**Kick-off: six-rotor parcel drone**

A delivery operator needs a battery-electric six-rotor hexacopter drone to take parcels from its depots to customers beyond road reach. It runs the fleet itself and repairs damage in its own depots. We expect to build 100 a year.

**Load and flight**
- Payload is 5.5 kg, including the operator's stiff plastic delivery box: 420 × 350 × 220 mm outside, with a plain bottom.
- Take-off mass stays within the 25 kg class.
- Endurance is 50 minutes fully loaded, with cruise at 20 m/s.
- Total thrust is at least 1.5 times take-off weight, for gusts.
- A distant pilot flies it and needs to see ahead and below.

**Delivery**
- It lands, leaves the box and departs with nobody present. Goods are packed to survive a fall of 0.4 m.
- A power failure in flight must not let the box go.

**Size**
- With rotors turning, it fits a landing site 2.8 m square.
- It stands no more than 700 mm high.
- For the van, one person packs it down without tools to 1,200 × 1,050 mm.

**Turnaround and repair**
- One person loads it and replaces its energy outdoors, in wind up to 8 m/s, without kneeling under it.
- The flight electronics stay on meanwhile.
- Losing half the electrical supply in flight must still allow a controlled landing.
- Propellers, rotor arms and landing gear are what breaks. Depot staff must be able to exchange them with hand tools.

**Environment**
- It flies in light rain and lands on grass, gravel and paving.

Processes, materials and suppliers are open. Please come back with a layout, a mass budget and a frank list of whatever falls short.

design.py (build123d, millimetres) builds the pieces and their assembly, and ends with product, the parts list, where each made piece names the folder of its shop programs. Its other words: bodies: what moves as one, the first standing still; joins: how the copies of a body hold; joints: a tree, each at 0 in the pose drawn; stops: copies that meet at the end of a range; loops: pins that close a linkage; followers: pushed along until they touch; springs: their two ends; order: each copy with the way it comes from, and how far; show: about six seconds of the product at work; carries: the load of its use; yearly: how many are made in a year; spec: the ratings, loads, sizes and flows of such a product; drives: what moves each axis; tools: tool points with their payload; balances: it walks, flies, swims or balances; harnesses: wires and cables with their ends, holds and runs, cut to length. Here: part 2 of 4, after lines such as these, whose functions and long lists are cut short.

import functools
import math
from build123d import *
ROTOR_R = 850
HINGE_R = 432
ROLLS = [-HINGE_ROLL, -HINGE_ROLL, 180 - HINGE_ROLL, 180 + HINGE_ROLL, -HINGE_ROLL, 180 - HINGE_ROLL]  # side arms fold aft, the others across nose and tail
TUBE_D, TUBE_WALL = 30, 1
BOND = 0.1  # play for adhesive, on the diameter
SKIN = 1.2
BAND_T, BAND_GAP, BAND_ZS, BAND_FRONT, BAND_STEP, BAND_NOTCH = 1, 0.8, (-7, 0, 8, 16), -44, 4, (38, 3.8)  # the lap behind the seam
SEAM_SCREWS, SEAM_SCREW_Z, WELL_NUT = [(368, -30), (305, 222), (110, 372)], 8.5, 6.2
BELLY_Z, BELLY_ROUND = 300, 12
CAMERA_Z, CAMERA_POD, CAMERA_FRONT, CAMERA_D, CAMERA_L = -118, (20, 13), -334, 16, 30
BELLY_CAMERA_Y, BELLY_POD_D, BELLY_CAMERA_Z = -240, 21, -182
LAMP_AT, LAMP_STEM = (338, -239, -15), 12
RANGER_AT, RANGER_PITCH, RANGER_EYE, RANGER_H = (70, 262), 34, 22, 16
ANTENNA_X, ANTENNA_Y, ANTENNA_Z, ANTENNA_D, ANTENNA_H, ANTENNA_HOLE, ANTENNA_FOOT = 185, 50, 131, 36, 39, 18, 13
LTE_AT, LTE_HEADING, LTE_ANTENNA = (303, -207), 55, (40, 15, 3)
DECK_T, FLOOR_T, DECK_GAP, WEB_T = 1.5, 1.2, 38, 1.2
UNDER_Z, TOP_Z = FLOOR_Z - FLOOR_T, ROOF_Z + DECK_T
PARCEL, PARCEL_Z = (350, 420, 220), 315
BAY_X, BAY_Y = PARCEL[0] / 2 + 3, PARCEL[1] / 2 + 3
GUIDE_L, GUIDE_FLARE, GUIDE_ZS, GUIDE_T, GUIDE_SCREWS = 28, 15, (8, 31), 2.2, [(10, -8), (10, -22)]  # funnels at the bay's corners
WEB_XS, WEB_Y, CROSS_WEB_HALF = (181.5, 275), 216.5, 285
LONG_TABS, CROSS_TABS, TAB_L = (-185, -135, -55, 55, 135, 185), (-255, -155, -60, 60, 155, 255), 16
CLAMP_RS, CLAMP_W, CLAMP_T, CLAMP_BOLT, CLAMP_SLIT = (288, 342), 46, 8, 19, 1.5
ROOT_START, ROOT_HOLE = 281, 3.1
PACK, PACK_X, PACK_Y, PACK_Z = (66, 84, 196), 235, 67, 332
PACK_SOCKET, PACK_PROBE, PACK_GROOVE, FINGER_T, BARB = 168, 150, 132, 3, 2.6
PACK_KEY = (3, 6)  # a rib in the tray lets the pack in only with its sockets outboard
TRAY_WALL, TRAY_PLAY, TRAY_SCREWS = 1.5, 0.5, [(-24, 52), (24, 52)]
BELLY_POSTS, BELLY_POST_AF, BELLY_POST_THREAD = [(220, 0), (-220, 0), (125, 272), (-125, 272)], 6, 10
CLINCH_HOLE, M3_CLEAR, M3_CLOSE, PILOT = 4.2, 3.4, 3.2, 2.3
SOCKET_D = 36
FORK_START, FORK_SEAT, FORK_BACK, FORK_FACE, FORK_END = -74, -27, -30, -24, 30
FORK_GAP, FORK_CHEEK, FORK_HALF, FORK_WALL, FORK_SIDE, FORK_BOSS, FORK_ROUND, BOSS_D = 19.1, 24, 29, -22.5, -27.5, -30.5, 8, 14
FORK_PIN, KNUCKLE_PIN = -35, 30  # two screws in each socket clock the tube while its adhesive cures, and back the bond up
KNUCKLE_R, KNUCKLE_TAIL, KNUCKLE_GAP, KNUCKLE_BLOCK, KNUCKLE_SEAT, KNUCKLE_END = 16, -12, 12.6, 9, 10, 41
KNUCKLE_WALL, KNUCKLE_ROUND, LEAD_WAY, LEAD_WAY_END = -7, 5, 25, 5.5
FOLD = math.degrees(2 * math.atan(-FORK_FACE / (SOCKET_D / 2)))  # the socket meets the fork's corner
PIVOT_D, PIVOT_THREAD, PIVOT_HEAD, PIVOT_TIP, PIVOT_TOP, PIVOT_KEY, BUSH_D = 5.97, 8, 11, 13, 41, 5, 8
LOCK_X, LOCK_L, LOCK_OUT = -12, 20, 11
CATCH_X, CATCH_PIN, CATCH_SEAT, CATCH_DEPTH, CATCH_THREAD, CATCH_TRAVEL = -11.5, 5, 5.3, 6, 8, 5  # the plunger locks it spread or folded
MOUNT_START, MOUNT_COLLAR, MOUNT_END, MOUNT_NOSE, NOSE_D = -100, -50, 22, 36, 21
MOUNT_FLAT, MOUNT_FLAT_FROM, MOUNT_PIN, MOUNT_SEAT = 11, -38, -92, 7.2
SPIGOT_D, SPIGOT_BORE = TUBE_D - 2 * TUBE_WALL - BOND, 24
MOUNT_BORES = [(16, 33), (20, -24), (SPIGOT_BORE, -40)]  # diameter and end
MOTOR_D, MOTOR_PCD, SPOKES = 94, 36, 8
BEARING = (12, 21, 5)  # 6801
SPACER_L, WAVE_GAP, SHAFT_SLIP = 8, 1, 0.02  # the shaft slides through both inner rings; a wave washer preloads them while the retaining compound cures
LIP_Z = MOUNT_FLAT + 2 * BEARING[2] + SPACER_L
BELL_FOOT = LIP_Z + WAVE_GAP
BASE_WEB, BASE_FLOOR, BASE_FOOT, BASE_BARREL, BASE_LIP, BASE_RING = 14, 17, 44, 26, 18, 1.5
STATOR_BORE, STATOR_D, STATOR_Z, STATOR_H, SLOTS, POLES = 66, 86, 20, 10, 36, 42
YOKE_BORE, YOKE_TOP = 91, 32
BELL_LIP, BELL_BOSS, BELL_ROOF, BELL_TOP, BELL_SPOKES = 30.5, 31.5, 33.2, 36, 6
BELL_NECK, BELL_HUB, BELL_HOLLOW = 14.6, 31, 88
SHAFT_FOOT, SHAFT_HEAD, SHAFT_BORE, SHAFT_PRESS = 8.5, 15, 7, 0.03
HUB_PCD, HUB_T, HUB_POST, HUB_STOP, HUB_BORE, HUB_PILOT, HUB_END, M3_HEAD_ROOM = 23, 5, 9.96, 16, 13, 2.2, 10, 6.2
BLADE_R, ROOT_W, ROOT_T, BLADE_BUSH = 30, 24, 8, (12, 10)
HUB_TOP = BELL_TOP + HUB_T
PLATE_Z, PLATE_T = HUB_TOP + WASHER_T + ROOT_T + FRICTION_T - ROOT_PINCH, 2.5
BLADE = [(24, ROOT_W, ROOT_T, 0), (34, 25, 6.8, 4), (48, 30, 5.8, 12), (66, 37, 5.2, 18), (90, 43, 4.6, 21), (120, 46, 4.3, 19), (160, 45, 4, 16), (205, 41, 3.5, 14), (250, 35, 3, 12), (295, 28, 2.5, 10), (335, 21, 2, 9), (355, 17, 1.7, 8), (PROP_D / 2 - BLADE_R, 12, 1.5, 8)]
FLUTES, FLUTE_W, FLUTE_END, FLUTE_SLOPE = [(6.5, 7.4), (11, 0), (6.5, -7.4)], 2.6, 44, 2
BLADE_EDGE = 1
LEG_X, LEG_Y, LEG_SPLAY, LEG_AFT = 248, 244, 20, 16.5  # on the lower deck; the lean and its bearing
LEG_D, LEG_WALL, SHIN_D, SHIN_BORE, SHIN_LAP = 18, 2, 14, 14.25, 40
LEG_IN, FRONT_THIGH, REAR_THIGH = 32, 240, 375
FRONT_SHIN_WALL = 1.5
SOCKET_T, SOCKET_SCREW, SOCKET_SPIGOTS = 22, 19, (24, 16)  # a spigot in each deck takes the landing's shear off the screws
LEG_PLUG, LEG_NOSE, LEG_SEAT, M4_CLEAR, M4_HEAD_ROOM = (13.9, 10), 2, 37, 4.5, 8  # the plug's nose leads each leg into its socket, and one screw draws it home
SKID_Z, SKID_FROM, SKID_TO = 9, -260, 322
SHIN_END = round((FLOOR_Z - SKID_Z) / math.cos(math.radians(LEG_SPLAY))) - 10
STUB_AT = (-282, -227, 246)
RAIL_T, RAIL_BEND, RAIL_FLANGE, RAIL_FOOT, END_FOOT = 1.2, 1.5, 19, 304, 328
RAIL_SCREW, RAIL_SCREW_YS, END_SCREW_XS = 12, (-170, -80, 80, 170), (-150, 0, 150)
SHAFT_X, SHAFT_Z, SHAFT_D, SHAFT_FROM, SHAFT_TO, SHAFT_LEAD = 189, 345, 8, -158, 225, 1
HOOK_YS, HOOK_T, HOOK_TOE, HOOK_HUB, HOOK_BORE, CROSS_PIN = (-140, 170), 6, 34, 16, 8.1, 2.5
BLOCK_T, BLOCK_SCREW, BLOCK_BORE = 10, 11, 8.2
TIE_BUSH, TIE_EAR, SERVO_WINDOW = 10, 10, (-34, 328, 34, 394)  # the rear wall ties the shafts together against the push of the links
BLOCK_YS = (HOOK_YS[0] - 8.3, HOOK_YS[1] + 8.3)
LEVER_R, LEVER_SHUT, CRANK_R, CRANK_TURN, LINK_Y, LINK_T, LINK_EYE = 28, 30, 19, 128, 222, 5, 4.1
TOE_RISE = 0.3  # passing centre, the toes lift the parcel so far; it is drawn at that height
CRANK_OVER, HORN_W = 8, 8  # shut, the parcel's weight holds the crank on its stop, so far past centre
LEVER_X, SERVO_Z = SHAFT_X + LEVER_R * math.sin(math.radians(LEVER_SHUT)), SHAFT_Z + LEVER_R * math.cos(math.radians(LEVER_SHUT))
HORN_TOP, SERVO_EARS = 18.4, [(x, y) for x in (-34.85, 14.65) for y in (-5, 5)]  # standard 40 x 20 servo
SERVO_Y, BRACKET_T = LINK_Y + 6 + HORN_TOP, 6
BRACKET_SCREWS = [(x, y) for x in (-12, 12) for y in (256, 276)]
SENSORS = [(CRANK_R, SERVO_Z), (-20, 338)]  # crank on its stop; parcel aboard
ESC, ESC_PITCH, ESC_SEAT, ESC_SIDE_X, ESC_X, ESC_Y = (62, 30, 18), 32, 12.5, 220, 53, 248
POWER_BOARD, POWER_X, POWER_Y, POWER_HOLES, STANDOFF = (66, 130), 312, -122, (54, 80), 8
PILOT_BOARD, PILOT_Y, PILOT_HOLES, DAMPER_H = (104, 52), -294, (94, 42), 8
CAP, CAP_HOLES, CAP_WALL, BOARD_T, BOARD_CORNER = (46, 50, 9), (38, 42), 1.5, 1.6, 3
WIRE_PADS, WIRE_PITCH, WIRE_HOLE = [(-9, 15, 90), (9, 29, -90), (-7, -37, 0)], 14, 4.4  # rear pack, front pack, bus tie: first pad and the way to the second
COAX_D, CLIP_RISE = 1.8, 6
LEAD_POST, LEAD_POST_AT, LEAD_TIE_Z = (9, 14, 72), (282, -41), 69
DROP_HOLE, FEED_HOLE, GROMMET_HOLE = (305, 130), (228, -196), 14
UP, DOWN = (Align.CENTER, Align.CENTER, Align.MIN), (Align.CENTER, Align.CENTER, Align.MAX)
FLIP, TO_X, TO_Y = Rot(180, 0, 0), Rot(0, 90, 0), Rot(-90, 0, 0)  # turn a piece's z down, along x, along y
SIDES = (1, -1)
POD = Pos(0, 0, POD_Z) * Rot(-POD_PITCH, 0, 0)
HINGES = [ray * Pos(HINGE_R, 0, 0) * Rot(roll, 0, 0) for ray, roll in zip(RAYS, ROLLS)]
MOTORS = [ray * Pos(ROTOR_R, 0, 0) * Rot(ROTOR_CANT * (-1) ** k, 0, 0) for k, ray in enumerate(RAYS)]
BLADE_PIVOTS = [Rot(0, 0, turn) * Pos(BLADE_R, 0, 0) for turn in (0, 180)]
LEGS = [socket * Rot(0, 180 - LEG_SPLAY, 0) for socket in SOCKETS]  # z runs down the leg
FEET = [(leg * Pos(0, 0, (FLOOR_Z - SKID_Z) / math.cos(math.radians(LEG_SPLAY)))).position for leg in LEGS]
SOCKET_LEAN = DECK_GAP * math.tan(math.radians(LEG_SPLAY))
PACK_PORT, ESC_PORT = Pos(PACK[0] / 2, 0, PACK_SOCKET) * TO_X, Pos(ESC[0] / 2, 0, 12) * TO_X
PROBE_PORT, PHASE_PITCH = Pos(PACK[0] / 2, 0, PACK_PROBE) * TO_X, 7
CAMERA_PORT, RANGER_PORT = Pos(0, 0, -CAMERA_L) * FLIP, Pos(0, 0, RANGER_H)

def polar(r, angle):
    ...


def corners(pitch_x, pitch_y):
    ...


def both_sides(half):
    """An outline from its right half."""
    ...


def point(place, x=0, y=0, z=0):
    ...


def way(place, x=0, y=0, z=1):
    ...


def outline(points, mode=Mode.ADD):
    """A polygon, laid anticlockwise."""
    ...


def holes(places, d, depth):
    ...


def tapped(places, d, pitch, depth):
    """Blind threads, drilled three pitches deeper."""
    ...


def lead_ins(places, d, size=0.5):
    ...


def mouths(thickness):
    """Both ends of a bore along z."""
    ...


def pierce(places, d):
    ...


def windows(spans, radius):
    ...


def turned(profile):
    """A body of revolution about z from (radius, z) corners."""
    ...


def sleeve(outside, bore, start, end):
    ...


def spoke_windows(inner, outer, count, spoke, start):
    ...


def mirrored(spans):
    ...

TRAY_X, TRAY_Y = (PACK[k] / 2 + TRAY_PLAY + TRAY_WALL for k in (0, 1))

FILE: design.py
def web(half, tabs, lights):
    with BuildPart() as wall:
        with BuildSketch():
            Rectangle(2 * half, DECK_GAP)
            with Locations(*[(x, 0) for x in tabs]):
                Rectangle(TAB_L, DECK_GAP + 2 * FLOOR_T - 0.2)
            with Locations(*[(x, 0) for x in lights]):
                SlotOverall(34, 26, mode=Mode.SUBTRACT)
        extrude(amount=WEB_T)
    return wall.part


def make_long_web():
    return web(WEB_Y - WEB_T / 2 - 0.2, LONG_TABS, range(-184, 185, 46))


def make_cross_web():
    return web(CROSS_WEB_HALF, CROSS_TABS, (-255, -208, -70, -23, 23, 70, 208, 255))


def make_root_clamp():
    with BuildPart() as clamp:
        with BuildSketch(Plane.YZ):
            RectangleRounded(CLAMP_W, DECK_GAP, 1)
            Circle(TUBE_D / 2, mode=Mode.SUBTRACT)
            Rectangle(CLAMP_W, CLAMP_SLIT, align=(Align.MIN, Align.CENTER), mode=Mode.SUBTRACT)
        extrude(amount=CLAMP_T / 2, both=True)
        lead_ins([Pos(CLAMP_T / 2, 0, 0) * TO_X], TUBE_D)
        holes([(0, s * CLAMP_BOLT, DECK_GAP / 2) for s in SIDES], M3_CLEAR, DECK_GAP)
        holes([(0, 0, DECK_GAP / 2)], 3, 8)  # for the screw that clocks the tube
    return clamp.part


def across(x, d, roll=0):
    """Two opposite places on a round of that diameter along x."""
    return [Pos(x, 0, 0) * Rot(roll + turn, 0, 0) * Pos(0, 0, d / 2) for turn in (0, 180)]


def root_holes(k):
    """For the clamp's screw and the fork's: between them lies the roll of that arm's hinge."""
    return [across(CLAMP_RS[0] - HINGE_R, TUBE_D, -ROLLS[k])[0], across(FORK_PIN, TUBE_D)[0]]


def tube_along_x(start, end):
    with BuildPart() as tube:
        with BuildSketch(Plane.YZ.offset(start)):
            Circle(TUBE_D / 2)
            Circle(TUBE_D / 2 - TUBE_WALL, mode=Mode.SUBTRACT)
        extrude(amount=end - start)
    return tube.part


def root_tube(k):
    with BuildPart() as tube:
        add(tube_along_x(ROOT_START - HINGE_R, FORK_SEAT))
        holes(root_holes(k), ROOT_HOLE, TUBE_D)
    return tube.part


def make_root_tube():
    return root_tube(0)


def make_left_root_tube():
    return root_tube(3)


def battery_tray(inboard):
    top = TOP_Z - PACK_Z
    with BuildPart() as tray:
        with BuildSketch(Plane.XY.offset(-2)):
            RectangleRounded(2 * TRAY_X, 2 * TRAY_Y, 6)
        extrude(amount=top + 5)
        with BuildSketch(Plane.XY.offset(top)):
            with Locations((0, 7)):
                RectangleRounded(2 * TRAY_X + 7, 2 * TRAY_Y + 12, 5)
        extrude(amount=3)
        with BuildSketch():
            RectangleRounded(2 * (TRAY_X - TRAY_WALL), 2 * (TRAY_Y - TRAY_WALL), 4.5)
        extrude(amount=top + 3, mode=Mode.SUBTRACT)
        chamfer(tray.faces().sort_by(Axis.Z)[-1].inner_wires()[0].edges(), 0.6)
        with BuildSketch(Plane.YZ):
            with Locations((0, 34), (0, 88)):
                RectangleRounded(60, 44, 10)
        with BuildSketch(Plane.XZ):
            with Locations((0, 42)):
                RectangleRounded(42, 60, 10)
        extrude(amount=50, both=True, mode=Mode.SUBTRACT)
        holes([(0, 0, 0)], 48, 2)
        with Locations((0, TRAY_Y + 6, top - 28)):
            Box(24, 20, 40, align=UP, mode=Mode.SUBTRACT)
        with BuildSketch(Plane.YZ):  # sprung finger with a barb
            root = top - PACK_GROOVE - 36
            finger = [(0, root), (FINGER_T, root), (FINGER_T, 8), (FINGER_T + 4, 16), (4, 16), (0, 8), (-BARB, 1.5), (-BARB, 0.5), (0, 0.5)]
            outline([(TRAY_Y - TRAY_WALL + y, PACK_GROOVE + z) for y, z in finger])
        extrude(amount=10, both=True)
        holes([(x, y, top + 3) for x, y in TRAY_SCREWS], M3_CLEAR, 3)
        with BuildSketch(Plane.XZ):
            outline([(inboard * (TRAY_X - TRAY_WALL - x), top + z) for x, z in ((-0.5, -8), (PACK_KEY[0], -8), (PACK_KEY[0], 2), (-0.5, 2))])
        extrude(amount=PACK_KEY[1] / 2, both=True)
    return tray.part


def make_battery_tray():
    return battery_tray(-1)


def make_mirrored_battery_tray():
    return battery_tray(1)


def funnel(more):
    """A corner of the bay's mouth, with a margin."""
    with BuildPart() as room:
        for z, out in ((0, more), (GUIDE_ZS[0], more), (GUIDE_ZS[1], more + GUIDE_FLARE)):
            with BuildSketch(Plane((-GUIDE_L, -GUIDE_L, z))):
                Rectangle(GUIDE_L + out, GUIDE_L + out, align=Align.MIN)
        loft(ruled=True)
    return room.part


@functools.cache
def make_parcel_guide():
    with BuildPart() as guide:
        add(funnel(GUIDE_T))
        with Locations(*GUIDE_SCREWS):
            Cylinder(3.8, 12, align=UP)
            Box(GUIDE_SCREWS[0][0], 4, 22, align=(Align.MAX, Align.CENTER, Align.MIN))
        add(funnel(-0.3), mode=Mode.SUBTRACT)  # it stands a little proud of the deck's edge
        holes([Pos(x, y, 0) * FLIP for x, y in GUIDE_SCREWS], PILOT, 10)
    return guide.part


def make_mirrored_parcel_guide():
    with BuildPart() as guide:
        mirror(make_parcel_guide(), Plane.YZ)
    return guide.part


def make_lead_post():
    """The rear pack's leads are tied to it."""
    with BuildPart() as post:
        with BuildSketch():
            RectangleRounded(*LEAD_POST[:2], 2)
        extrude(amount=LEAD_POST[2])
        with Locations((0, 0, LEAD_TIE_Z - 4), (0, 0, LEAD_TIE_Z / 2)):
            Box(LEAD_POST[0], 6, 2.5, mode=Mode.SUBTRACT)
        holes([FLIP], PILOT, 10)
    return post.part


BELLY_POST_L = UNDER_Z - BELLY_Z - SKIN
BELLY_POST_TAPS = [Pos(0, 0, BELLY_POST_L), FLIP]


def make_belly_post():
    with BuildPart() as post:
        with BuildSketch():
            RegularPolygon(BELLY_POST_AF / 2, 6, major_radius=False)
        extrude(amount=BELLY_POST_L)
        tapped(BELLY_POST_TAPS, 3, 0.5, BELLY_POST_THREAD)
    return post.part


# ================================================================ arm


FORK_PINS, KNUCKLE_PINS = across(FORK_PIN, SOCKET_D), across(KNUCKLE_PIN, SOCKET_D)


def make_hinge_fork():
    side = SOCKET_D / 2
    with BuildPart() as fork:
        with BuildSketch(Plane.XZ.offset(-side)) as flank:
            half = [(FORK_BACK, 19), (-25, FORK_CHEEK), (9, FORK_CHEEK), (9, 19), (15, 8), (FORK_END, 8)]
            outline(half + [(x, -z) for x, z in half[::-1]])
            fillet([v for v in flank.vertices() if v.X in (-25, 15) or (v.X, abs(v.Y)) == (9, 19)], 8)
            fillet([v for v in flank.vertices() if v.X > FORK_END - 1], 3)
        extrude(amount=side - FORK_SIDE)
        with BuildSketch(Plane.XZ.offset(-side)):  # the gap between the cheeks
            with Locations((FORK_FACE + 40, 0)):
                RectangleRounded(80, 2 * FORK_GAP, 6.2)
        extrude(amount=side - FORK_WALL, mode=Mode.SUBTRACT)
        with BuildSketch():  # the cheeks narrow round the pivots
            outline([(-20, side + 1), (-20, side), (9, 6), (12, 6), (12, side + 1)])
        extrude(amount=FORK_HALF, both=True, mode=Mode.SUBTRACT)
        with BuildSketch(Plane.YZ):
            with Locations((FORK_SIDE + 40, 0)):
                RectangleRounded(80, 2 * FORK_CHEEK + 0.02, FORK_ROUND)
        extrude(amount=40, both=True, mode=Mode.INTERSECT)
        with BuildSketch(Plane((CATCH_X / 2, 0, FORK_CHEEK))):  # bosses for both pivots and the catch
            SlotCenterToCenter(-CATCH_X, BOSS_D)
        with BuildSketch(Plane.XY.offset(-FORK_HALF)):
            Circle(BOSS_D / 2)
        extrude(amount=FORK_HALF - FORK_CHEEK)
        with BuildSketch(Plane.XZ.offset(side)):  # the spread arm closes against this pad
            with Locations((FORK_END - 4.5, 0)):
                RectangleRounded(9, 16, 3)
        extrude(amount=-side - FORK_WALL)
        with Locations(Pos(LOCK_X, FORK_BOSS, 0) * TO_Y):
            Cylinder(BOSS_D / 2, FORK_SIDE - FORK_BOSS, align=UP)
        with Locations(Pos(FORK_START, 0, 0) * TO_X):
            Cylinder(side, FORK_BACK - FORK_START, align=UP)
        mouth_end = Pos(FORK_START, 0, 0) * TO_X * FLIP
        holes([mouth_end], TUBE_D + BOND, FORK_SEAT - FORK_START)
        holes([mouth_end], LEAD_WAY, FORK_FACE - FORK_START + 1)
        lead_ins([mouth_end], TUBE_D + BOND)
        holes([(0, 0, FORK_HALF)], PIVOT_THREAD, 2 * FORK_HALF)
        holes([(CATCH_X, 0, FORK_HALF)], CATCH_THREAD, FORK_HALF)
        holes([Pos(LOCK_X, FORK_WALL, 0) * TO_Y], 6, 10)
        holes(FORK_PINS, 3, 4)
    return fork.part


CATCH_SEATS = [polar(CATCH_X, -turn) for turn in (0, FOLD)]


def make_hinge_knuckle():
    side = SOCKET_D / 2
    with BuildPart() as knuckle:
        with BuildSketch() as plan:
            with BuildLine():
                Polyline((0, KNUCKLE_R), (KNUCKLE_BLOCK - 3, side), (KNUCKLE_BLOCK, side), (KNUCKLE_BLOCK, -side), (KNUCKLE_BLOCK - 3, -side), (-5, KNUCKLE_TAIL), (-KNUCKLE_R, KNUCKLE_TAIL), (-KNUCKLE_R, 0))
                RadiusArc((-KNUCKLE_R, 0), (0, KNUCKLE_R), KNUCKLE_R)
            make_face()
            fillet([v for v in plan.vertices() if -6 < v.X < 1], 8)
        extrude(amount=side, both=True)
        with BuildSketch(Plane.YZ):
            RectangleRounded(SOCKET_D + 0.02, SOCKET_D + 0.02, KNUCKLE_ROUND)
        extrude(amount=20, both=True, mode=Mode.INTERSECT)
        with BuildSketch(Plane.XZ.offset(-side)):  # room for the leads to bend
            with Locations((KNUCKLE_BLOCK - 22, 0)):
                RectangleRounded(40, 2 * KNUCKLE_GAP, 5.2)
        extrude(amount=side - KNUCKLE_WALL, mode=Mode.SUBTRACT)
        mouth_end = Pos(KNUCKLE_END, 0, 0) * TO_X
        with Locations(mouth_end):
            Cylinder(side, KNUCKLE_END - KNUCKLE_BLOCK, align=DOWN)
        holes([mouth_end], TUBE_D + BOND, KNUCKLE_END - KNUCKLE_SEAT)
        holes([mouth_end], LEAD_WAY, KNUCKLE_END - LEAD_WAY_END)
        lead_ins([mouth_end], TUBE_D + BOND)
        holes([(0, 0, side)], BUSH_D, SOCKET_D)
        lead_ins([Pos(0, 0, side), Pos(0, 0, -side) * FLIP], BUSH_D, 0.3)
        holes([(x, y, side) for x, y in CATCH_SEATS], CATCH_SEAT, CATCH_DEPTH)
        holes(KNUCKLE_PINS, 3, 4)
    return knuckle.part


PIVOT = [(0, PIVOT_TIP), (PIVOT_D / 2 - 0.5, PIVOT_TIP), (PIVOT_D / 2, PIVOT_TIP + 0.8), (PIVOT_D / 2, FORK_GAP + 0.3), (PIVOT_THREAD / 2 - 0.7, FORK_GAP + 0.3), (PIVOT_THREAD / 2, FORK_GAP + 1), (PIVOT_THREAD / 2, FORK_HALF), (PIVOT_HEAD / 2, FORK_HALF), (PIVOT_HEAD / 2, PIVOT_TOP - 0.8), (PIVOT_HEAD / 2 - 0.8, PIVOT_TOP), (0, PIVOT_TOP)]
PIVOT_RELIEF = (6.6, 1.5)


def make_pivot_pin():
    with BuildPart() as pin:
        add(turned(PIVOT))
        add(sleeve(PIVOT_THREAD + 1, PIVOT_RELIEF[0], FORK_HALF - PIVOT_RELIEF[1], FORK_HALF), mode=Mode.SUBTRACT)
        with BuildSketch(Plane.XY.offset(PIVOT_TOP)):
            RegularPolygon(PIVOT_KEY / 2, 6, major_radius=False)
        extrude(amount=-5, mode=Mode.SUBTRACT)
        holes([(0, 0, PIVOT_TOP)], PIVOT_KEY + 0.1, 10)
    return pin.part


ARM_TUBE_START = HINGE_R + KNUCKLE_SEAT - ROTOR_R
MOUNT_SCREWS = across(MOUNT_PIN, TUBE_D, -45)


def knuckle_hole(k):
    """It turns the roll of that arm's hinge into the cant of its rotor."""
    return MOTORS[k].inverse() * HINGES[k] * across(KNUCKLE_PIN, TUBE_D)[0]


def arm_tube(k):
    with BuildPart() as tube:
        add(tube_along_x(ARM_TUBE_START, MOUNT_COLLAR))
        holes([MOUNT_SCREWS[0], knuckle_hole(k)], ROOT_HOLE, TUBE_D)
    return tube.part


def make_arm_tube():
    """For the three anticlockwise rotors."""
    return arm_tube(0)


def make_quarter_arm_tube():
    """For the front right and the rear right rotor."""
    return arm_tube(1)


def make_left_arm_tube():
    return arm_tube(3)


MOUNT = [(0, MOUNT_START), (SPIGOT_D / 2 - 0.6, MOUNT_START), (SPIGOT_D / 2, MOUNT_START + 1), (SPIGOT_D / 2, MOUNT_COLLAR), (TUBE_D / 2, MOUNT_COLLAR), (TUBE_D / 2, MOUNT_END), (NOSE_D / 2, MOUNT_END + 3), (NOSE_D / 2, MOUNT_NOSE - 2), (NOSE_D / 2 - 2, MOUNT_NOSE), (0, MOUNT_NOSE)]
MOTOR_SCREWS = [polar(MOTOR_PCD / 2, turn + s * 180 / SPOKES) for turn in (0, 180) for s in SIDES]
CLIP_ROOM, LEAD_SLOT = (19, 3.5), (-37, 24, 13)


def make_motor_mount():
    with BuildPart() as mount:
        add(turned(MOUNT), rotation=(0, 90, 0))
        spigot_end = Pos(MOUNT_START, 0, 0) * TO_X * FLIP
        for d, end in MOUNT_BORES:
            holes([spigot_end], d, end - MOUNT_START)
        with Locations((MOUNT_FLAT_FROM + 50, 0, MOUNT_FLAT)):
            Box(100, TUBE_D, 10, align=UP, mode=Mode.SUBTRACT)
        with BuildSketch():  # the leads rise to the stator
            with Locations((LEAD_SLOT[0], 0)):
                SlotOverall(*LEAD_SLOT[1:])
        extrude(amount=TUBE_D, mode=Mode.SUBTRACT)
        with BuildSketch(Plane.XZ):
            with Locations((0, -2.5)):
                RectangleRounded(23, 15, 5.5)
        extrude(amount=TUBE_D, both=True, mode=Mode.SUBTRACT)
        holes([(0, 0, MOUNT_FLAT)], *CLIP_ROOM)
        holes([(x, y, MOUNT_FLAT) for x, y in MOTOR_SCREWS], M3_CLEAR, 10)
        holes([(x, y, MOUNT_SEAT) for x, y in MOTOR_SCREWS], M3_HEAD_ROOM, 25)
        holes(MOUNT_SCREWS[:1], 3, TUBE_D)
    return mount.part


CARRIER, CARRIER_TOP, BASE_TOP = STATOR_BORE / 2 - 0.02, STATOR_Z + 8, LIP_Z + 1
BASE_BELOW = [(BASE_FOOT / 2, MOUNT_FLAT), (BASE_FOOT / 2, BASE_WEB), (CARRIER + BASE_RING, BASE_WEB), (CARRIER + BASE_RING, STATOR_Z)]
BASE_SEAT = [(CARRIER - 0.4, CARRIER_TOP), (CARRIER, CARRIER_TOP - 0.6), (CARRIER, STATOR_Z)]
BASE_BORE = [(BEARING[1] / 2 + 0.3, MOUNT_FLAT), (BEARING[1] / 2, MOUNT_FLAT + 0.3), (BEARING[1] / 2, LIP_Z), (BASE_LIP / 2, LIP_Z), (BASE_LIP / 2, BASE_TOP)]


def make_motor_base():
    hollow = [(CARRIER - BASE_RING, CARRIER_TOP), (CARRIER - BASE_RING, BASE_FLOOR), (BASE_BARREL / 2, BASE_FLOOR), (BASE_BARREL / 2, BASE_TOP)]
    with BuildPart() as base:
        add(turned(BASE_BELOW + BASE_SEAT[::-1] + hollow + BASE_BORE[::-1]))
        extrude(spoke_windows(16, 30.5, SPOKES, 6, 180 / SPOKES), BASE_FLOOR, mode=Mode.SUBTRACT)
        holes([(x, y, BASE_FLOOR) for x, y in MOTOR_SCREWS], 3, 10)
    return base.part


SPACER = (BEARING[1] - 0.1, 18.5)


def make_bearing_spacer():
    return sleeve(*SPACER, 0, SPACER_L)


HUB_SCREWS = [polar(HUB_PCD / 2, 45 + 90 * k) for k in range(4)]
BELL_RIM = [(YOKE_BORE / 2 - 0.32, BELL_LIP), (YOKE_BORE / 2 - 0.02, BELL_LIP + 0.3), (YOKE_BORE / 2 - 0.02, YOKE_TOP), (MOTOR_D / 2, YOKE_TOP), (MOTOR_D / 2, BELL_TOP - 1.5), (MOTOR_D / 2 - 1.5, BELL_TOP)]


def make_motor_bell():
    bore = BEARING[0] / 2
    hollow = [(d / 2, z) for d, heights in ((BELL_NECK, (BELL_FOOT, BELL_BOSS)), (BELL_HUB, (BELL_BOSS, BELL_ROOF)), (BELL_HOLLOW, (BELL_ROOF, BELL_LIP))) for z in heights]
    with BuildPart() as bell:
        add(turned([(bore, BELL_FOOT), *hollow, *BELL_RIM, (bore + 0.5, BELL_TOP), (bore, BELL_TOP - 0.5)]))
        extrude(spoke_windows(17, 42.5, BELL_SPOKES, 6, 0), BELL_TOP, mode=Mode.SUBTRACT)
        holes([(x, y, BELL_TOP) for x, y in HUB_SCREWS], 3, 6)
    return bell.part


SHAFT = [(0, SHAFT_FOOT), (BEARING[0] / 2 - 0.3, SHAFT_FOOT), ((BEARING[0] - SHAFT_SLIP) / 2, SHAFT_FOOT + 0.5), ((BEARING[0] - SHAFT_SLIP) / 2, LIP_Z + 0.5), ((BEARING[0] + SHAFT_PRESS) / 2, BELL_FOOT), ((BEARING[0] + SHAFT_PRESS) / 2, BELL_TOP), (SHAFT_HEAD / 2 - 0.02, BELL_TOP), (SHAFT_HEAD / 2 - 0.02, BELL_TOP + 2), (0, BELL_TOP + 2)]
CLIP_GROOVE = (11.5, 1.1)  # DIN 471, 12 x 1


def make_motor_shaft():
    with BuildPart() as shaft:
        add(turned(SHAFT))
        add(sleeve(14, CLIP_GROOVE[0], MOUNT_FLAT - CLIP_GROOVE[1], MOUNT_FLAT), mode=Mode.SUBTRACT)
        holes([(0, 0, BELL_TOP + 2)], SHAFT_BORE, 40)
    return shaft.part


def hub_outline(middle, end):
    with BuildSketch() as bar:
        Circle(middle)
        with Locations((BLADE_R, 0), (-BLADE_R, 0)):
            Circle(end)
        slope = math.degrees(math.acos((middle - end) / BLADE_R))
        (x0, y0), (x1, y1) = polar(middle, slope), polar(end, slope)
        outline(both_sides([(x0, -y0), (BLADE_R + x1, -y1), (BLADE_R + x1, y1), (x0, y0)]))
    return bar.sketch


def make_propeller_hub():
    with BuildPart() as hub:
        extrude(Plane.XY.offset(BELL_TOP) * hub_outline(16, HUB_END), HUB_T)
        with BuildSketch(Plane.XY.offset(HUB_TOP)):
            Circle(HUB_STOP / 2)
            with Locations(*BLADE_PIVOTS):
                Circle(HUB_POST / 2)
        extrude(amount=PLATE_Z - HUB_TOP)
        holes([(0, 0, PLATE_Z)], HUB_BORE, 20)
        holes([Pos(0, 0, BELL_TOP) * FLIP], SHAFT_HEAD, HUB_PILOT)
        lead_ins([Pos(0, 0, BELL_TOP) * FLIP], SHAFT_HEAD, 0.3)
        holes([pivot * Pos(0, 0, PLATE_Z) for pivot in BLADE_PIVOTS], 4, 20)
        holes([(x, y, HUB_TOP) for x, y in HUB_SCREWS], M3_CLOSE, HUB_T)
        holes([(x, y, HUB_TOP) for x, y in HUB_SCREWS], M3_HEAD_ROOM, 1)
    return hub.part


def make_hub_plate():
    with BuildPart() as plate:
        with BuildSketch():
            add(hub_outline(11, HUB_END))
            pierce([(s * BLADE_R, 0) for s in SIDES], 4.3)
            pierce([(0, 0)], 10)
        extrude(amount=PLATE_T)
    return plate.part


def blade_rows(hand):
    """For each station the upper and the lower line, from the trailing to the leading edge. Hand 1 turns anticlockwise from above."""
    rows = []
    for span, chord, thick, pitch in BLADE:
        wing = min((span - BLADE[0][0]) / 42, 1)
        wing = wing * wing * (3 - 2 * wing)  # the square neck fades into the aerofoil
        lines = ([], [])
        for c in (1, 0.85, 0.68, 0.5, 0.33, 0.18, 0.07, 0):
            foil = BLADE_EDGE + (thick - BLADE_EDGE) * 2.6 * math.sqrt(c) * (1 - c)
            for line, s in zip(lines, SIDES):
                camber = chord * ((0.5 - c) * math.tan(math.radians(pitch)) + wing * 0.14 * c * (1 - c))
                line.append(Vector(span, hand * (0.5 - c) * chord, camber + s * (thick + wing * (foil - thick)) / 2))
        rows.append(lines)
    return rows


def blade(hand):
    sections = []
    for upper, lower in blade_rows(hand):
        curves = [Edge.make_spline(line, parameters=list(range(len(line)))) for line in (upper, lower[::-1])]
        sections.append(Face(Wire([curves[0], Edge.make_line(upper[-1], lower[-1]), curves[1], Edge.make_line(lower[0], upper[0])])))
    with BuildPart() as wing:
        loft(sections)
        with BuildSketch():
            Circle(ROOT_W / 2)
            Rectangle(BLADE[0][0], ROOT_W, align=(Align.MIN, Align.CENTER))
            Circle(BLADE_BUSH[0] / 2, mode=Mode.SUBTRACT)
        extrude(amount=ROOT_T / 2, both=True)
        for start, y in FLUTES:  # drafted flutes core the neck out from below
            for depth, width in ((0, FLUTE_W), (5, FLUTE_W + 0.9)):
                with BuildSketch(Rot(0, FLUTE_SLOPE, 0) * Pos((start + FLUTE_END) / 2, y, -depth)):
                    SlotCenterToCenter(FLUTE_END - start, width)
            loft(mode=Mode.SUBTRACT)
    return wing.part


def make_anticlockwise_blade():
    return blade(1)


def make_clockwise_blade():
    return blade(-1)


# ================================================================ legs

SOCKET_BORE = Rot(0, 180 - LEG_SPLAY, 0) * Pos(0, 0, 5)
LEG_SCREW = Rot(0, -LEG_SPLAY, 0) * Pos(0, 0, LEG_SEAT)
SOCKET_TAPS = [Pos(s * SOCKET_SCREW, 0, 0) * FLIP for s in SIDES] + [Pos(s * SOCKET_SCREW - SOCKET_LEAN, 0, DECK_GAP) for s in SIDES]


def make_leg_socket():
    flange, body, reach = 5, 12, SOCKET_SCREW + 4
    step = SOCKET_LEAN * flange / DECK_GAP
    with BuildPart() as socket:
        with BuildSketch(Plane.XZ) as flank:
            half = [(-body - step, flange), (-reach, flange), (-reach, 0), (reach, 0), (reach, flange), (body - step, flange)]
            outline(half + [(-SOCKET_LEAN - x, DECK_GAP - z) for x, z in half])
            fillet([v for v in flank.vertices() if abs(abs(v.X + SOCKET_LEAN * v.Y / DECK_GAP) - body) < 0.1], 5.2)
        extrude(amount=SOCKET_T / 2, both=True)
        with BuildSketch():
            Circle(SOCKET_SPIGOTS[0] / 2)
            Rectangle(2 * reach, SOCKET_T, mode=Mode.INTERSECT)
        extrude(amount=-FLOOR_T)
        with Locations((-SOCKET_LEAN, 0, DECK_GAP)):
            Cylinder(SOCKET_SPIGOTS[1] / 2, DECK_T, align=UP)
        holes([SOCKET_BORE], LEG_D + BOND, LEG_IN + LEG_NOSE + 5)
        holes([LEG_SCREW], M4_CLEAR, 5)
        holes([LEG_SCREW * FLIP], M4_HEAD_ROOM, 10)
        holes(SOCKET_TAPS, 3, flange + 2)
    return socket.part


PLUG = [(2, LEG_PLUG[1]), (LEG_PLUG[0] / 2 - 0.5, LEG_PLUG[1]), (LEG_PLUG[0] / 2, LEG_PLUG[1] - 0.5), (LEG_PLUG[0] / 2, 0), (LEG_D / 2, 0), (LEG_D / 2, -0.4), (LEG_D / 2 - 1.6, -LEG_NOSE), (2, -LEG_NOSE)]


def make_leg_plug():
    return turned(PLUG)


def thigh(length):
    with BuildPart() as tube:
        add(sleeve(LEG_D, LEG_D - 2 * LEG_WALL, 0, length))
        holes([(0, 0, length)], SHIN_BORE, SHIN_LAP)
    return tube.part


def make_front_upper_leg():
    return thigh(FRONT_THIGH)


def make_rear_upper_leg():
    return thigh(REAR_THIGH)


FRONT_SHIN, REAR_SHIN = (SHIN_END + LEG_IN + SHIN_LAP - length for length in (FRONT_THIGH, REAR_THIGH))


def make_front_lower_leg():
    return sleeve(SHIN_D, SHIN_D - 2 * FRONT_SHIN_WALL, 0, FRONT_SHIN)


def make_rear_lower_leg():
    return sleeve(SHIN_D, SHIN_D - 2 * TUBE_WALL, 0, REAR_SHIN)


def make_skid():
    return sleeve(SHIN_D, SHIN_D - 2 * TUBE_WALL, 0, SKID_TO - SKID_FROM)


TEES = [Plane(foot, x_dir=(0, 1, 0), z_dir=(-way(leg)[0], 0, -way(leg)[2])).location for foot, leg in zip(FEET, LEGS)]


def make_skid_tee():
    branch = TEES[0].inverse() * LEGS[0] * Pos(0, 0, SHIN_END - 28) * FLIP
    with BuildPart() as tee:
        Cylinder(SKID_Z, 36, rotation=(0, 90, 0))
        chamfer(tee.edges().filter_by(GeomType.CIRCLE), 0.8)
        with Locations(branch):
            Cylinder(SKID_Z - 0.2, 37, align=DOWN)
        holes([branch], SHIN_D + 0.2, 28)
        holes([Pos(18, 0, 0) * TO_X], SHIN_D + 0.2, 36)
        lead_ins([branch], SHIN_D + 0.2)
    return tee.part


STUB_DUCT = Pos(STUB_AT[0], STUB_AT[1], STUB_AT[2] + 8) * Rot(*LEGS[2].orientation) * FLIP  # runs up beside the left front leg

def make_antenna_holder():
    foot = Pos(*STUB_AT)
    with BuildPart() as holder:
        Cylinder(9.5, 11, align=UP)
        with Locations((15, 0, 0)):
            Cylinder(9, 2.5, align=UP)  # eye for the "remove before flight" streamer; it bears no load
        with Locations(foot.inverse() * STUB_DUCT):
            Cylinder(7.5, 50, align=UP)
        with Locations(*[foot.inverse() * LEGS[2] * Pos(0, 0, s) for s in (116, 146)]):
            Cylinder(LEG_D / 2 + 2, 8)
            with Locations((13, 0, 0)):
                Box(10, 8, 8)
        holes([(17, 0, 3)], 9, 3)
        holes([foot.inverse() * STUB_DUCT * Pos(0, 0, 50)], 11, 49)
        holes([foot.inverse() * LEGS[2] * Pos(0, 0, 160)], LEG_D + 0.2, 60)
        holes([(0, 0, 12)], 10.2, 12)
    return holder.part


# ================================================================ cargo release


def angle_sheet(blank, length, screws):
    """A wall on x = 0, given in y and z, that hangs from z = 0 by a flange toward +x."""
    with BuildPart() as wall:
        with BuildSketch(Plane.XZ) as section:
            outline([(0, 0), (RAIL_FLANGE, 0), (RAIL_FLANGE, -RAIL_T), (RAIL_T, -RAIL_T), (RAIL_T, -5), (0, -5)])
            fillet(section.vertices().sort_by_distance((0, 0, 0))[0], RAIL_BEND + RAIL_T)
            fillet(section.vertices().sort_by_distance((RAIL_T, -RAIL_T, 0))[0], RAIL_BEND)
        extrude(amount=length / 2, both=True)
        extrude(Plane.YZ * blank, RAIL_T)
        holes([(RAIL_SCREW, y, 0) for y in screws], M3_CLEAR, RAIL_T)
    return wall.part


RAIL_L, END_L = 2 * BAY_Y - 1, 2 * BAY_X - 1


def rail_wall(side):
    with BuildSketch() as wall:
        foot, shaft = RAIL_FOOT - UNDER_Z, SHAFT_Z - UNDER_Z
        outline([(side * y, z) for y, z in [(-RAIL_L / 2, -5), (-RAIL_L / 2, END_FOOT - UNDER_Z), (-160, foot + 6), (-120, foot), (RAIL_L / 2, foot), (RAIL_L / 2, -5)]])
        windows([(side * y - HOOK_T / 2 - 1, foot - 5, side * y + HOOK_T / 2 + 1, shaft - 22) for y in HOOK_YS], 2)
        windows([(side * y, foot + 14, side * (y + 76), -18) for y in (-112, -22, 68)], 12)
        pierce([(side * y, shaft + e * BLOCK_SCREW) for y in BLOCK_YS for e in SIDES], M3_CLEAR)
    return wall.sketch


def front_wall():
    with BuildSketch() as wall:
        outline(both_sides([(END_L / 2, END_FOOT - UNDER_Z), (END_L / 2, -5)]))
        windows(mirrored([(8, -70, 80, -18), (94, -70, 160, -18)]), 10)
    return wall.sketch


def rear_wall():
    """Through its middle window the sensor sees the parcel, and the servo comes out into the bay."""
    shaft, ear = SHAFT_Z - UNDER_Z, SHAFT_X + TIE_EAR
    x0, z0, x1, z1 = SERVO_WINDOW
    with BuildSketch() as wall:
        outline(both_sides([(END_L / 2, RAIL_FOOT - UNDER_Z), (ear, shaft - TIE_EAR), (ear, shaft + TIE_EAR), (END_L / 2, shaft + TIE_EAR), (END_L / 2, -5)]))
        fillet([v for v in wall.vertices() if v.Y < -6], 6)
        windows([(x0, z0 - UNDER_Z, x1, z1 - UNDER_Z), *mirrored([(58, z0 - UNDER_Z, 148, z1 - UNDER_Z)])], 10)
    return wall.sketch


def make_right_cargo_rail():
    return angle_sheet(rail_wall(1), RAIL_L, RAIL_SCREW_YS)


def make_left_cargo_rail():
    return angle_sheet(rail_wall(-1), RAIL_L, RAIL_SCREW_YS)


def make_cargo_front_wall():
    return angle_sheet(front_wall(), END_L, END_SCREW_XS)


TIE_SEATS = [Pos(RAIL_T, -s * SHAFT_X, SHAFT_Z - UNDER_Z) * TO_X for s in SIDES]


def make_cargo_rear_wall():
    with BuildPart() as wall:
        add(angle_sheet(rear_wall(), END_L, END_SCREW_XS))
        holes(TIE_SEATS, TIE_BUSH, RAIL_T)
    return wall.part


BLOCK_FOOT = BAY_X + RAIL_T - SHAFT_X
BLOCK_TAPS = [Pos(BLOCK_FOOT, e * BLOCK_SCREW, BLOCK_T / 2) * TO_X * FLIP for e in SIDES]


def make_shaft_block():
    with BuildPart() as block:
        with BuildSketch():
            outline([(BLOCK_FOOT, -16), (0, -16), (0, -8), (0, 8), (0, 16), (BLOCK_FOOT, 16)])
            Circle(8)
            Circle(BLOCK_BORE / 2, mode=Mode.SUBTRACT)
        extrude(amount=BLOCK_T)
        holes(BLOCK_TAPS, 3, -BLOCK_FOOT)
        lead_ins(mouths(BLOCK_T), BLOCK_BORE)
    return block.part


PIN_YS = (*HOOK_YS, LINK_Y - HOOK_T / 2)
HOOK_PIN = Pos(HOOK_HUB / 2, 0, HOOK_T / 2) * TO_X


def make_hook_shaft():
    with BuildPart() as shaft:
        add(sleeve(SHAFT_D, 0, SHAFT_FROM, SHAFT_TO))
        chamfer(shaft.edges().filter_by(GeomType.CIRCLE), SHAFT_LEAD)
        holes([Pos(SHAFT_D / 2, 0, y) * TO_X for y in PIN_YS], CROSS_PIN, SHAFT_D)
    return shaft.part


def make_cargo_hook():
    drop = PARCEL_Z - TOE_RISE - SHAFT_Z
    with BuildPart() as hook:
        with BuildSketch() as face:
            outline([(-4.5, 0), (-4.5, drop), (-HOOK_TOE, drop), (-HOOK_TOE, drop - 4), (4.5, drop - 8), (4.5, 0)])
            fillet([v for v in face.vertices() if v.Y < 0 and v.X > -5], 4)
            Circle(HOOK_HUB / 2)
            Circle(HOOK_BORE / 2, mode=Mode.SUBTRACT)
        extrude(amount=HOOK_T)
        holes([HOOK_PIN], CROSS_PIN, HOOK_HUB)
        lead_ins(mouths(HOOK_T), HOOK_BORE)
    return hook.part


LEVER_PIN = polar(LEVER_R, 90 - LEVER_SHUT)


def make_hook_lever():
    with BuildPart() as lever:
        with BuildSketch():
            with Locations(polar(LEVER_R / 2, 90 - LEVER_SHUT)):
                SlotCenterToCenter(LEVER_R, 9, rotation=90 - LEVER_SHUT)
            Circle(HOOK_HUB / 2)
            Circle(HOOK_BORE / 2, mode=Mode.SUBTRACT)
            pierce([LEVER_PIN], 3)
        extrude(amount=HOOK_T)
        holes([HOOK_PIN], CROSS_PIN, HOOK_HUB)
        lead_ins(mouths(HOOK_T), HOOK_BORE)
    return lever.part


CRANK_PIN = polar(CRANK_R, CRANK_OVER)
LINK_L = math.dist(CRANK_PIN, (LEVER_X, 0))
LINK_SLANT = math.degrees(math.asin(CRANK_PIN[1] / LINK_L))


def make_release_link():
    with BuildPart() as link:
        with BuildSketch():
            Rectangle(LINK_L, 6)
            with Locations((LINK_L / 2, 0), (-LINK_L / 2, 0)):
                Circle(5)
                Circle(LINK_EYE / 2, mode=Mode.SUBTRACT)
        extrude(amount=LINK_T)
    return link.part


def make_servo_bracket():
    """Its origin is the servo's axis, on the face that the ears sit on."""
    top = UNDER_Z - SERVO_Z
    with BuildPart() as bracket:
        with BuildSketch(Plane.XZ):
            outline([(-18, top), (-28, -20), (-28, -42), (14, -42), (27, -10), (27, 10), (18, top)])
            windows([(-10.3, -30.6, 10.3, 10.4)], 0.5)
            pierce([(y, x) for x, y in SERVO_EARS], PILOT)
            pierce([(x, z - SERVO_Z) for x, z in SENSORS], 8.3)
        extrude(amount=-BRACKET_T)
        with BuildSketch(Plane.XZ):  # the horn's stop
            with Locations(Rot(0, 0, CRANK_OVER) * Pos(-CRANK_R, -HORN_W / 2)):
                outline([(7, 0), (-4.5, 0), (-4.5, -9), (1, -9)])
        extrude(amount=HORN_TOP - 1)
        with BuildSketch(Plane.YZ.offset(8), Plane.YZ.offset(-16)):
            outline([(0, top), (38, top), (38, top - 11), (BRACKET_T, 20), (0, 20)])
        extrude(amount=8)
        holes([(x, y - SERVO_Y, top) for x, y in BRACKET_SCREWS], PILOT, 10)
    return bracket.part


# ================================================================ boards


def make_power_board():
    with BuildPart() as board:
        with BuildSketch():
            RectangleRounded(*POWER_BOARD, BOARD_CORNER)
            pierce(corners(*POWER_HOLES), 3.2)
            pierce([point(Pos(x, y) * Rot(0, 0, turn), step) for x, y, turn in WIRE_PADS for step in (0, WIRE_PITCH)], WIRE_HOLE)
        extrude(amount=BOARD_T)
    return board.part


def make_flight_controller():
    with BuildPart() as board:
        with BuildSketch():
            RectangleRounded(*PILOT_BOARD, BOARD_CORNER)
            pierce(corners(*PILOT_HOLES), 3.2)
            pierce(corners(*CAP_HOLES), 2.2)
        extrude(amount=BOARD_T)
    return board.part


def make_sensor_cap():
    """Keeps draughts and spray off the inertial sensors and barometers."""
    with BuildPart() as cap:
        with BuildSketch():
            RectangleRounded(*CAP[:2], 4)
        extrude(amount=CAP[2])
        chamfer(cap.edges().group_by(Axis.Z)[-1], 0.8)
        with BuildSketch():
            Rectangle(CAP[0] - 2 * CAP_WALL, CAP[1] - 2 * CAP_WALL)
            with Locations(*corners(*CAP[:2])):
                RectangleRounded(13, 13, 2.5, mode=Mode.SUBTRACT)
        extrude(amount=CAP[2] - CAP_WALL, mode=Mode.SUBTRACT)
        holes([Pos(x, y, 0) * FLIP for x, y in corners(*CAP_HOLES)], 1.7, 6.5)
        holes([(0, 0, CAP[2])], 1.5, CAP_WALL)  # static port
    return cap.part


# ================================================================ bought parts


def socket_screw(profile, key):
    top = max(z for _, z in profile)
    with BuildPart() as screw:
        add(turned(profile))
        with BuildSketch(Plane.XY.offset(top)):
            RegularPolygon(key / 2, 6, major_radius=False)
        extrude(amount=-0.55 * key, mode=Mode.SUBTRACT)
    return screw.part


def plug_socket(place, width, length, depth):
    with Locations(place):
        Box(width, length, depth, align=DOWN, mode=Mode.SUBTRACT)


def gh_socket(place, pins):
    """JST GH."""
    plug_socket(place, 4.4, 1.25 * pins + 1.5, 3.2)


def shank(d, length):
    return [(0, -length), (0.38 * d, -length), (d / 2, 0.12 * d - length), (d / 2, 0)]


def make_cap_screw(length):
    """ISO 4762, M3."""
    return socket_screw(shank(3, length) + [(2.75, 0), (2.75, 2.7), (2.5, 3), (0, 3)], 2.5)


def make_button_screw(d, length):
    """ISO 7380."""
    return socket_screw(shank(d, length) + [(0.95 * d, 0), (0.95 * d, 0.08 * d), (0.86 * d, 0.22 * d), (0.42 * d, 0.55 * d), (0, 0.55 * d)], d / 2 + 0.5)


def make_tapping_screw(d, length):
    return socket_screw([(0, -length), (0.1 * d, -length), (d / 2, 0.8 * d - length), (d / 2, 0), (0.95 * d, 0), (0.95 * d, 0.48 * d), (0.62 * d, 0.83 * d), (0, 0.83 * d)], 0.7 * d)


def make_shoulder_screw():
    return socket_screw([*shank(3, 7)[:3], (1.5, -1.5), (1.1, -1.5), (1.1, 0), (1.99, 0), (1.99, 6), (3.5, 6), (3.5, 9), (0, 9)], 2)


def make_lock_screw():
    with BuildPart() as screw:
        add(turned(shank(6, LOCK_L) + [(13, 0), (14, 1), (14, 6), (13, 7), (0, 7)]))
        with PolarLocations(15.5, 6):
            Cylinder(4.5, 16, mode=Mode.SUBTRACT)
    return screw.part


def make_panel_nut(d, flats, height):
    with BuildPart() as nut:
        with BuildSketch():
            RegularPolygon(flats / 2, 6, major_radius=False, rotation=30)
            Circle(d / 2, mode=Mode.SUBTRACT)
        extrude(amount=height)
    return nut.part


def make_clinch_nut():
    return turned([(1.5, -0.9), (2.1, -0.9), (2.1, 0), (3.15, 0), (3.15, 1.5), (1.5, 1.5)])


def make_clinch_stud():
    return sleeve(3, 0, 0, 10)


def make_flanged_bush(bore, outside, flange, length):
    r = outside / 2
    return turned([(bore / 2, 1 - length), (r - 0.5, 1 - length), (r, 1.5 - length), (r, 0), (flange / 2, 0), (flange / 2, 1), (bore / 2, 1)])


CATCH_BODY = 9.5  # threaded length


def make_catch_body():
    with BuildPart() as body:
        add(sleeve(CATCH_THREAD, CATCH_PIN + 0.06, -CATCH_BODY, 0))
        add(make_panel_nut(CATCH_PIN + 0.06, 10, 3))
    return body.part


def make_catch_pin():
    """Its lifting ring lies folded down."""
    r, tip = CATCH_PIN / 2, -CATCH_BODY - CATCH_TRAVEL
    with BuildPart() as pin:
        add(turned([(0, tip), (r - 0.4, tip), (r, tip + 0.4), (r, 3), (3, 3), (3, 8.5), (2.5, 9), (0, 9)]))
        with Locations(Pos(0, 0, 6.5) * Rot(0, -15, 0) * Pos(-9, 0, 0)):
            Torus(9, 0.8)
    return pin.part


def make_circlip():
    inner = CLIP_GROOVE[0] / 2
    with BuildPart() as ring:
        with BuildSketch():
            with Locations((0, 0.4)):
                Circle(inner + 1.4)
            with Locations((0, -7)):
                Rectangle(10, 7)
            Circle(inner + 3.3, mode=Mode.INTERSECT)
            Circle(inner, mode=Mode.SUBTRACT)
            Rectangle(3.3, 12, align=(Align.CENTER, Align.MAX), mode=Mode.SUBTRACT)
            pierce([(s * 3.4, -6.5) for s in SIDES], 1.7)
        extrude(amount=1)
    return ring.part


def make_bearing_inner_ring():
    return sleeve(14.9, BEARING[0], 0, BEARING[2])


def make_bearing_outer_ring():
    r, w = BEARING[1] / 2, BEARING[2]
    return turned([(7.5, 0.3), (9.2, 0.3), (9.2, 0), (r, 0), (r, w), (9.2, w), (9.2, w - 0.3), (7.5, w - 0.3)])


def make_stator():
    with BuildPart() as stator:
        with BuildSketch(Plane.XY.offset(STATOR_Z)):
            Circle(STATOR_BORE / 2 + 2.5)
            with PolarLocations(STATOR_D / 2 - 4.1, SLOTS):
                Rectangle(8, 3)
            Circle(STATOR_BORE / 2, mode=Mode.SUBTRACT)
        extrude(amount=STATOR_H)
        with Locations((0, 0, STATOR_Z + STATOR_H / 2)):
            with PolarLocations(STATOR_D / 2 - 4, SLOTS):
                Box(5.6, 5.4, STATOR_H + 4.6)  # coils
    return stator.part


def make_magnet_ring():
    with BuildPart() as ring:
        add(sleeve(MOTOR_D, YOKE_BORE, STATOR_Z - 1, YOKE_TOP))
        with Locations((0, 0, STATOR_Z + STATOR_H / 2)):
            with PolarLocations(STATOR_D / 2 + 1.6, POLES):
                Box(2.4, 5.4, STATOR_H)
    return ring.part


def make_speed_controller():
    with BuildPart() as esc:
        with BuildSketch():
            RectangleRounded(*ESC[:2], 3)
        extrude(amount=ESC[2])
        with Locations((5, 0, ESC[2])):
            with GridLocations(0, 4.5, 1, 6):
                Box(13, 2, 3, mode=Mode.SUBTRACT)
        for d, depth in ((M3_CLEAR, ESC[2]), (M3_HEAD_ROOM, ESC[2] - ESC_SEAT)):
            holes([(s * ESC_PITCH / 2, 0, ESC[2]) for s in SIDES], d, depth)
        holes([ESC_PORT * Pos(0, k * PHASE_PITCH, 0) for k in (-1, 0, 1)], 4, 9)  # sockets for 4 mm bullet plugs
    return esc.part


def make_battery():
    with BuildPart() as pack:
        with BuildSketch():
            RectangleRounded(*PACK[:2], 5)
        extrude(amount=PACK[2])
        chamfer(pack.edges().group_by(Axis.Z)[0] + pack.edges().group_by(Axis.Z)[-1], 2)
        with Locations(*[(s * 14, 0, PACK[2]) for s in SIDES]):
            Box(18, 60, 28, mode=Mode.SUBTRACT)  # finger grips
        with Locations(*[(0, e * PACK[1] / 2, PACK_GROOVE) for e in SIDES]):
            Box(26, 5.6, 9, align=UP, mode=Mode.SUBTRACT)
        with Locations((-PACK[0] / 2, 0, 0)):
            Box(2 * PACK_KEY[0], PACK_KEY[1] + 2, PACK_GROOVE, align=UP, mode=Mode.SUBTRACT)
        gh_socket(PROBE_PORT, 2)
        plug_socket(PACK_PORT, 10.2, 21.2, 10.2)  # XT90
        with Locations(*[PACK_PORT * Pos(0, s * 5.5, -0.5) for s in SIDES]):
            Cylinder(2.25, 10, align=DOWN)
    return pack.part


def make_cased_unit(size, ports, pins):
    """A radio, receiver or computer in a case with two ears. A port without pins is an SMA socket."""
    with BuildPart() as unit:
        with BuildSketch():
            RectangleRounded(*size[:2], 3)
        extrude(amount=size[2])
        chamfer(unit.edges().group_by(Axis.Z)[-1], 1)
        with BuildSketch():
            SlotCenterToCenter(size[0] + 10, 9)
            pierce([(s * (size[0] / 2 + 5), 0) for s in SIDES], M3_CLEAR)
        extrude(amount=3)
        for place, count in zip(ports, pins):
            if count:
                gh_socket(place, count)
            else:
                add(place * sleeve(9.5, 6.35, -4.2, 0), mode=Mode.SUBTRACT)
    return unit.part


def make_damper():
    """Four of them carry 36 g: 17 Hz sideways and 26 Hz upright, under the rotors' 38 Hz and the blades' 75 Hz."""
    return turned([(0, -5), (1.5, -5), (1.5, 0), (4, 0), (4, 0.6), (2.5, 1.6), (2.5, 3.4), (4, 4.4), (4, DAMPER_H), (1.5, DAMPER_H), (1.5, 4), (0, 4)])


def make_grommet():
    r = GROMMET_HOLE / 2
    return turned([(r - 2, -1.5), (r + 2, -1.5), (r + 2, 0), (r, 0), (r, DECK_T), (r + 2, DECK_T), (r + 2, DECK_T + 1.5), (r - 2, DECK_T + 1.5)])


def make_cable_clip():
    with BuildPart() as clip:
        Cylinder(6, 1, align=DOWN)
        Box(4, 4.2, CLIP_RISE + 2, align=DOWN)
        holes([Pos(2, 0, -CLIP_RISE) * TO_X], COAX_D, 4)
        with Locations((0, 0, -CLIP_RISE)):
            Box(4, 1.2, 2, align=DOWN, mode=Mode.SUBTRACT)
    return clip.part


def make_satellite_antenna():
    r = ANTENNA_D / 2
    return turned([(0, -17), (6, -17), (6, 0), (r, 0), (r, 6), (r - 1, ANTENNA_H - 2), (r - 1.6, ANTENNA_H - 0.6), (r - 3, ANTENNA_H), (0, ANTENNA_H)])


def make_stub_antenna():
    return turned([(0, 7), (5, 7), (5, 0), (9.5, 0), (9.5, -28), (8, -30), (0, -30)])


def make_lte_antenna():
    with BuildPart() as antenna:
        Box(*LTE_ANTENNA[:2], 0.8, align=UP)
        Box(6, 6, LTE_ANTENNA[2], align=UP)
    return antenna.part


def make_well_nut():
    r = WELL_NUT / 2
    return turned([(1.5, -10), (r - 0.4, -10), (r, -9), (r, -BAND_GAP), (4.5, -BAND_GAP), (4.5, 0), (1.6, 0), (1.6, -5), (1.5, -5)])


def make_camera():
    r = CAMERA_D / 2
    with BuildPart() as camera:
        add(turned([(0, -CAMERA_L), (r, -CAMERA_L), (r, -1), (r - 1.5, -1), (r - 2, -1.8), (4, -0.6), (2, 0), (0, 0.2)]))
        gh_socket(CAMERA_PORT, 4)
    return camera.part


def make_side_lamp():
    return turned([(0, -10), (LAMP_STEM / 2, -10), (LAMP_STEM / 2, 0), (14, 0), (14, 2), (12, 4), (7, 5.5), (0, 6)])


ARMING_BARREL = 16  # barrel thread, major diameter
ARMING_HEAD = 18  # head diameter
ARMING_HEAD_H = 2  # head height
ARMING_BUTTON = 12  # button diameter
ARMING_RAISE = 0.3  # how far the button stands above the head
ARMING_TRAVEL = 2.5  # button travel
ARMING_THREAD_L = 15  # threaded length behind the panel's front
ARMING_DEPTH = 26  # depth behind the panel's front, without the tabs
ARMING_TABS = [[-4.0, 0], [0, 0], [4.0, 0]]  # tabs' places, x and y
ARMING_TAB_L = 7  # tab length
ARMING_NUT = 18  # nut across flats
ARMING_PANEL = 2  # panel thickness for which the nut is drawn


def make_arming_body():
    with BuildPart() as body:
        with Locations((0, 0, ARMING_HEAD_H / 2)):
            Cylinder(ARMING_HEAD / 2, ARMING_HEAD_H)
        chamfer(body.edges().sort_by(Axis.Z)[-1], 0.8)
        with Locations((0, 0, -ARMING_THREAD_L / 2)):
            Cylinder(ARMING_BARREL / 2, ARMING_THREAD_L)
        with Locations((0, 0, -ARMING_DEPTH / 2)):
            Cylinder(ARMING_BARREL / 2 - 1, ARMING_DEPTH)  # plastic switch block
        with Locations(*[(x, y, -ARMING_DEPTH - ARMING_TAB_L / 2) for x, y in ARMING_TABS]):
            Box(0.5, 2.8, ARMING_TAB_L)
        with Locations(*[Location((x, y, -ARMING_DEPTH - ARMING_TAB_L + 2), (0, 90, 0)) for x, y in ARMING_TABS]):
            Cylinder(0.6, 1, mode=Mode.SUBTRACT)
        with Locations((0, 0, ARMING_HEAD_H - 2.6 - ARMING_TRAVEL)):
            Cylinder(ARMING_BUTTON / 2 + 0.1, 9, align=(Align.CENTER, Align.CENTER, Align.MIN), mode=Mode.SUBTRACT)
    return body.part


def make_arming_button():
    with BuildPart() as button:
        with Locations((0, 0, ARMING_HEAD_H - 2.5)):
            Cylinder(ARMING_BUTTON / 2, 2.5 + ARMING_RAISE, align=(Align.CENTER, Align.CENTER, Align.MIN))
        fillet(button.edges().sort_by(Axis.Z)[-1], 0.25)
    return button.part


def make_arming_nut():
    with BuildPart() as nut:
        with BuildSketch(Plane.XY.offset(-ARMING_PANEL)):
            RegularPolygon(ARMING_NUT / 2, 6, major_radius=False)
            Circle(ARMING_BARREL / 2 + 0.04, mode=Mode.SUBTRACT)
        extrude(amount=-3)
    return nut.part


def make_rangefinder():
    with BuildPart() as unit:
        with BuildSketch():
            RectangleRounded(RANGER_PITCH + 8, 26, 4)
        extrude(amount=RANGER_H)
        gh_socket(RANGER_PORT, 3)
        holes([Pos(s * RANGER_PITCH / 2, 0, 0) * FLIP for s in SIDES], 3, 7)
        holes([Pos(s * 5, 0, 0) * FLIP for s in SIDES], 8, 1.5)
    return unit.part


def make_servo_case():
    with BuildPart() as case:
        with BuildSketch(Plane.XY.offset(-26.7)):
            with Locations((-10.1, 0)):
                RectangleRounded(40.4, 20, 1)
        extrude(amount=36.7)
        with BuildSketch():
            with Locations((-10.1, 0)):
                RectangleRounded(54.5, 19, 1.5)
            pierce(SERVO_EARS, 3.2)
        extrude(amount=2.5)
        Cylinder(6.5, 11.6, align=UP)
        holes([(0, 0, 11.6)], 6, 8)
    return case.part


def make_servo_horn():
    """The output shaft with its two-armed aluminium horn."""
    with BuildPart() as horn:
        add(turned([(0, 3.7), (2.95, 3.7), (2.95, 11.8), (5, 11.8), (5, HORN_TOP), (0, HORN_TOP)]))
        with BuildSketch(Plane.XY.offset(HORN_TOP)):
            SlotCenterToCenter(2 * CRANK_R, HORN_W)
            pierce([(s * CRANK_R, 0) for s in SIDES], 3)
        extrude(amount=-5.5)
    return horn.part


def make_skid_cap():
    return turned([(0, 0), (SHIN_D / 2, 0), (SHIN_D / 2, -12), (SKID_Z - 0.3, -12), (SKID_Z - 0.3, 1.5), (SHIN_D / 2, 3), (0, 3)])


def make_parcel_box():
    with BuildPart() as parcel:
        Box(*PARCEL, align=UP)
        fillet(parcel.edges(), 6)
        with Locations((0, 0, 3)):
            Box(*(size - 6 for size in PARCEL), align=UP, mode=Mode.SUBTRACT)
        with BuildSketch(Plane.XY.offset(PARCEL[2])):
            with Locations((0, 140), (0, -140)):
                SlotOverall(90, 28)  # hand holds
        extrude(amount=-3, mode=Mode.SUBTRACT)
    return parcel.part


# ================================================================ assembly

CATCHES = [hinge * Pos(CATCH_X, 0, FORK_HALF) for hinge in HINGES]
CRANK_PINS = [Pos(s * CRANK_PIN[0], LINK_Y + 6, SERVO_Z + s * CRANK_PIN[1]) * Rot(90, 0, 0) for s in SIDES]
REAR_WALL, FRONT_WALL = (Rot(0, 0, 90 * e) * Pos(BAY_Y, 0, UNDER_Z) for e in SIDES)
BEARING_ZS = (MOUNT_FLAT, LIP_Z - BEARING[2])
FRONT_CAMERA = POD * Pos(0, CAMERA_FRONT, CAMERA_Z) * Rot(90, 0, 0)
BELLY_CAMERA = POD * Pos(0, BELLY_CAMERA_Y, BELLY_CAMERA_Z) * FLIP
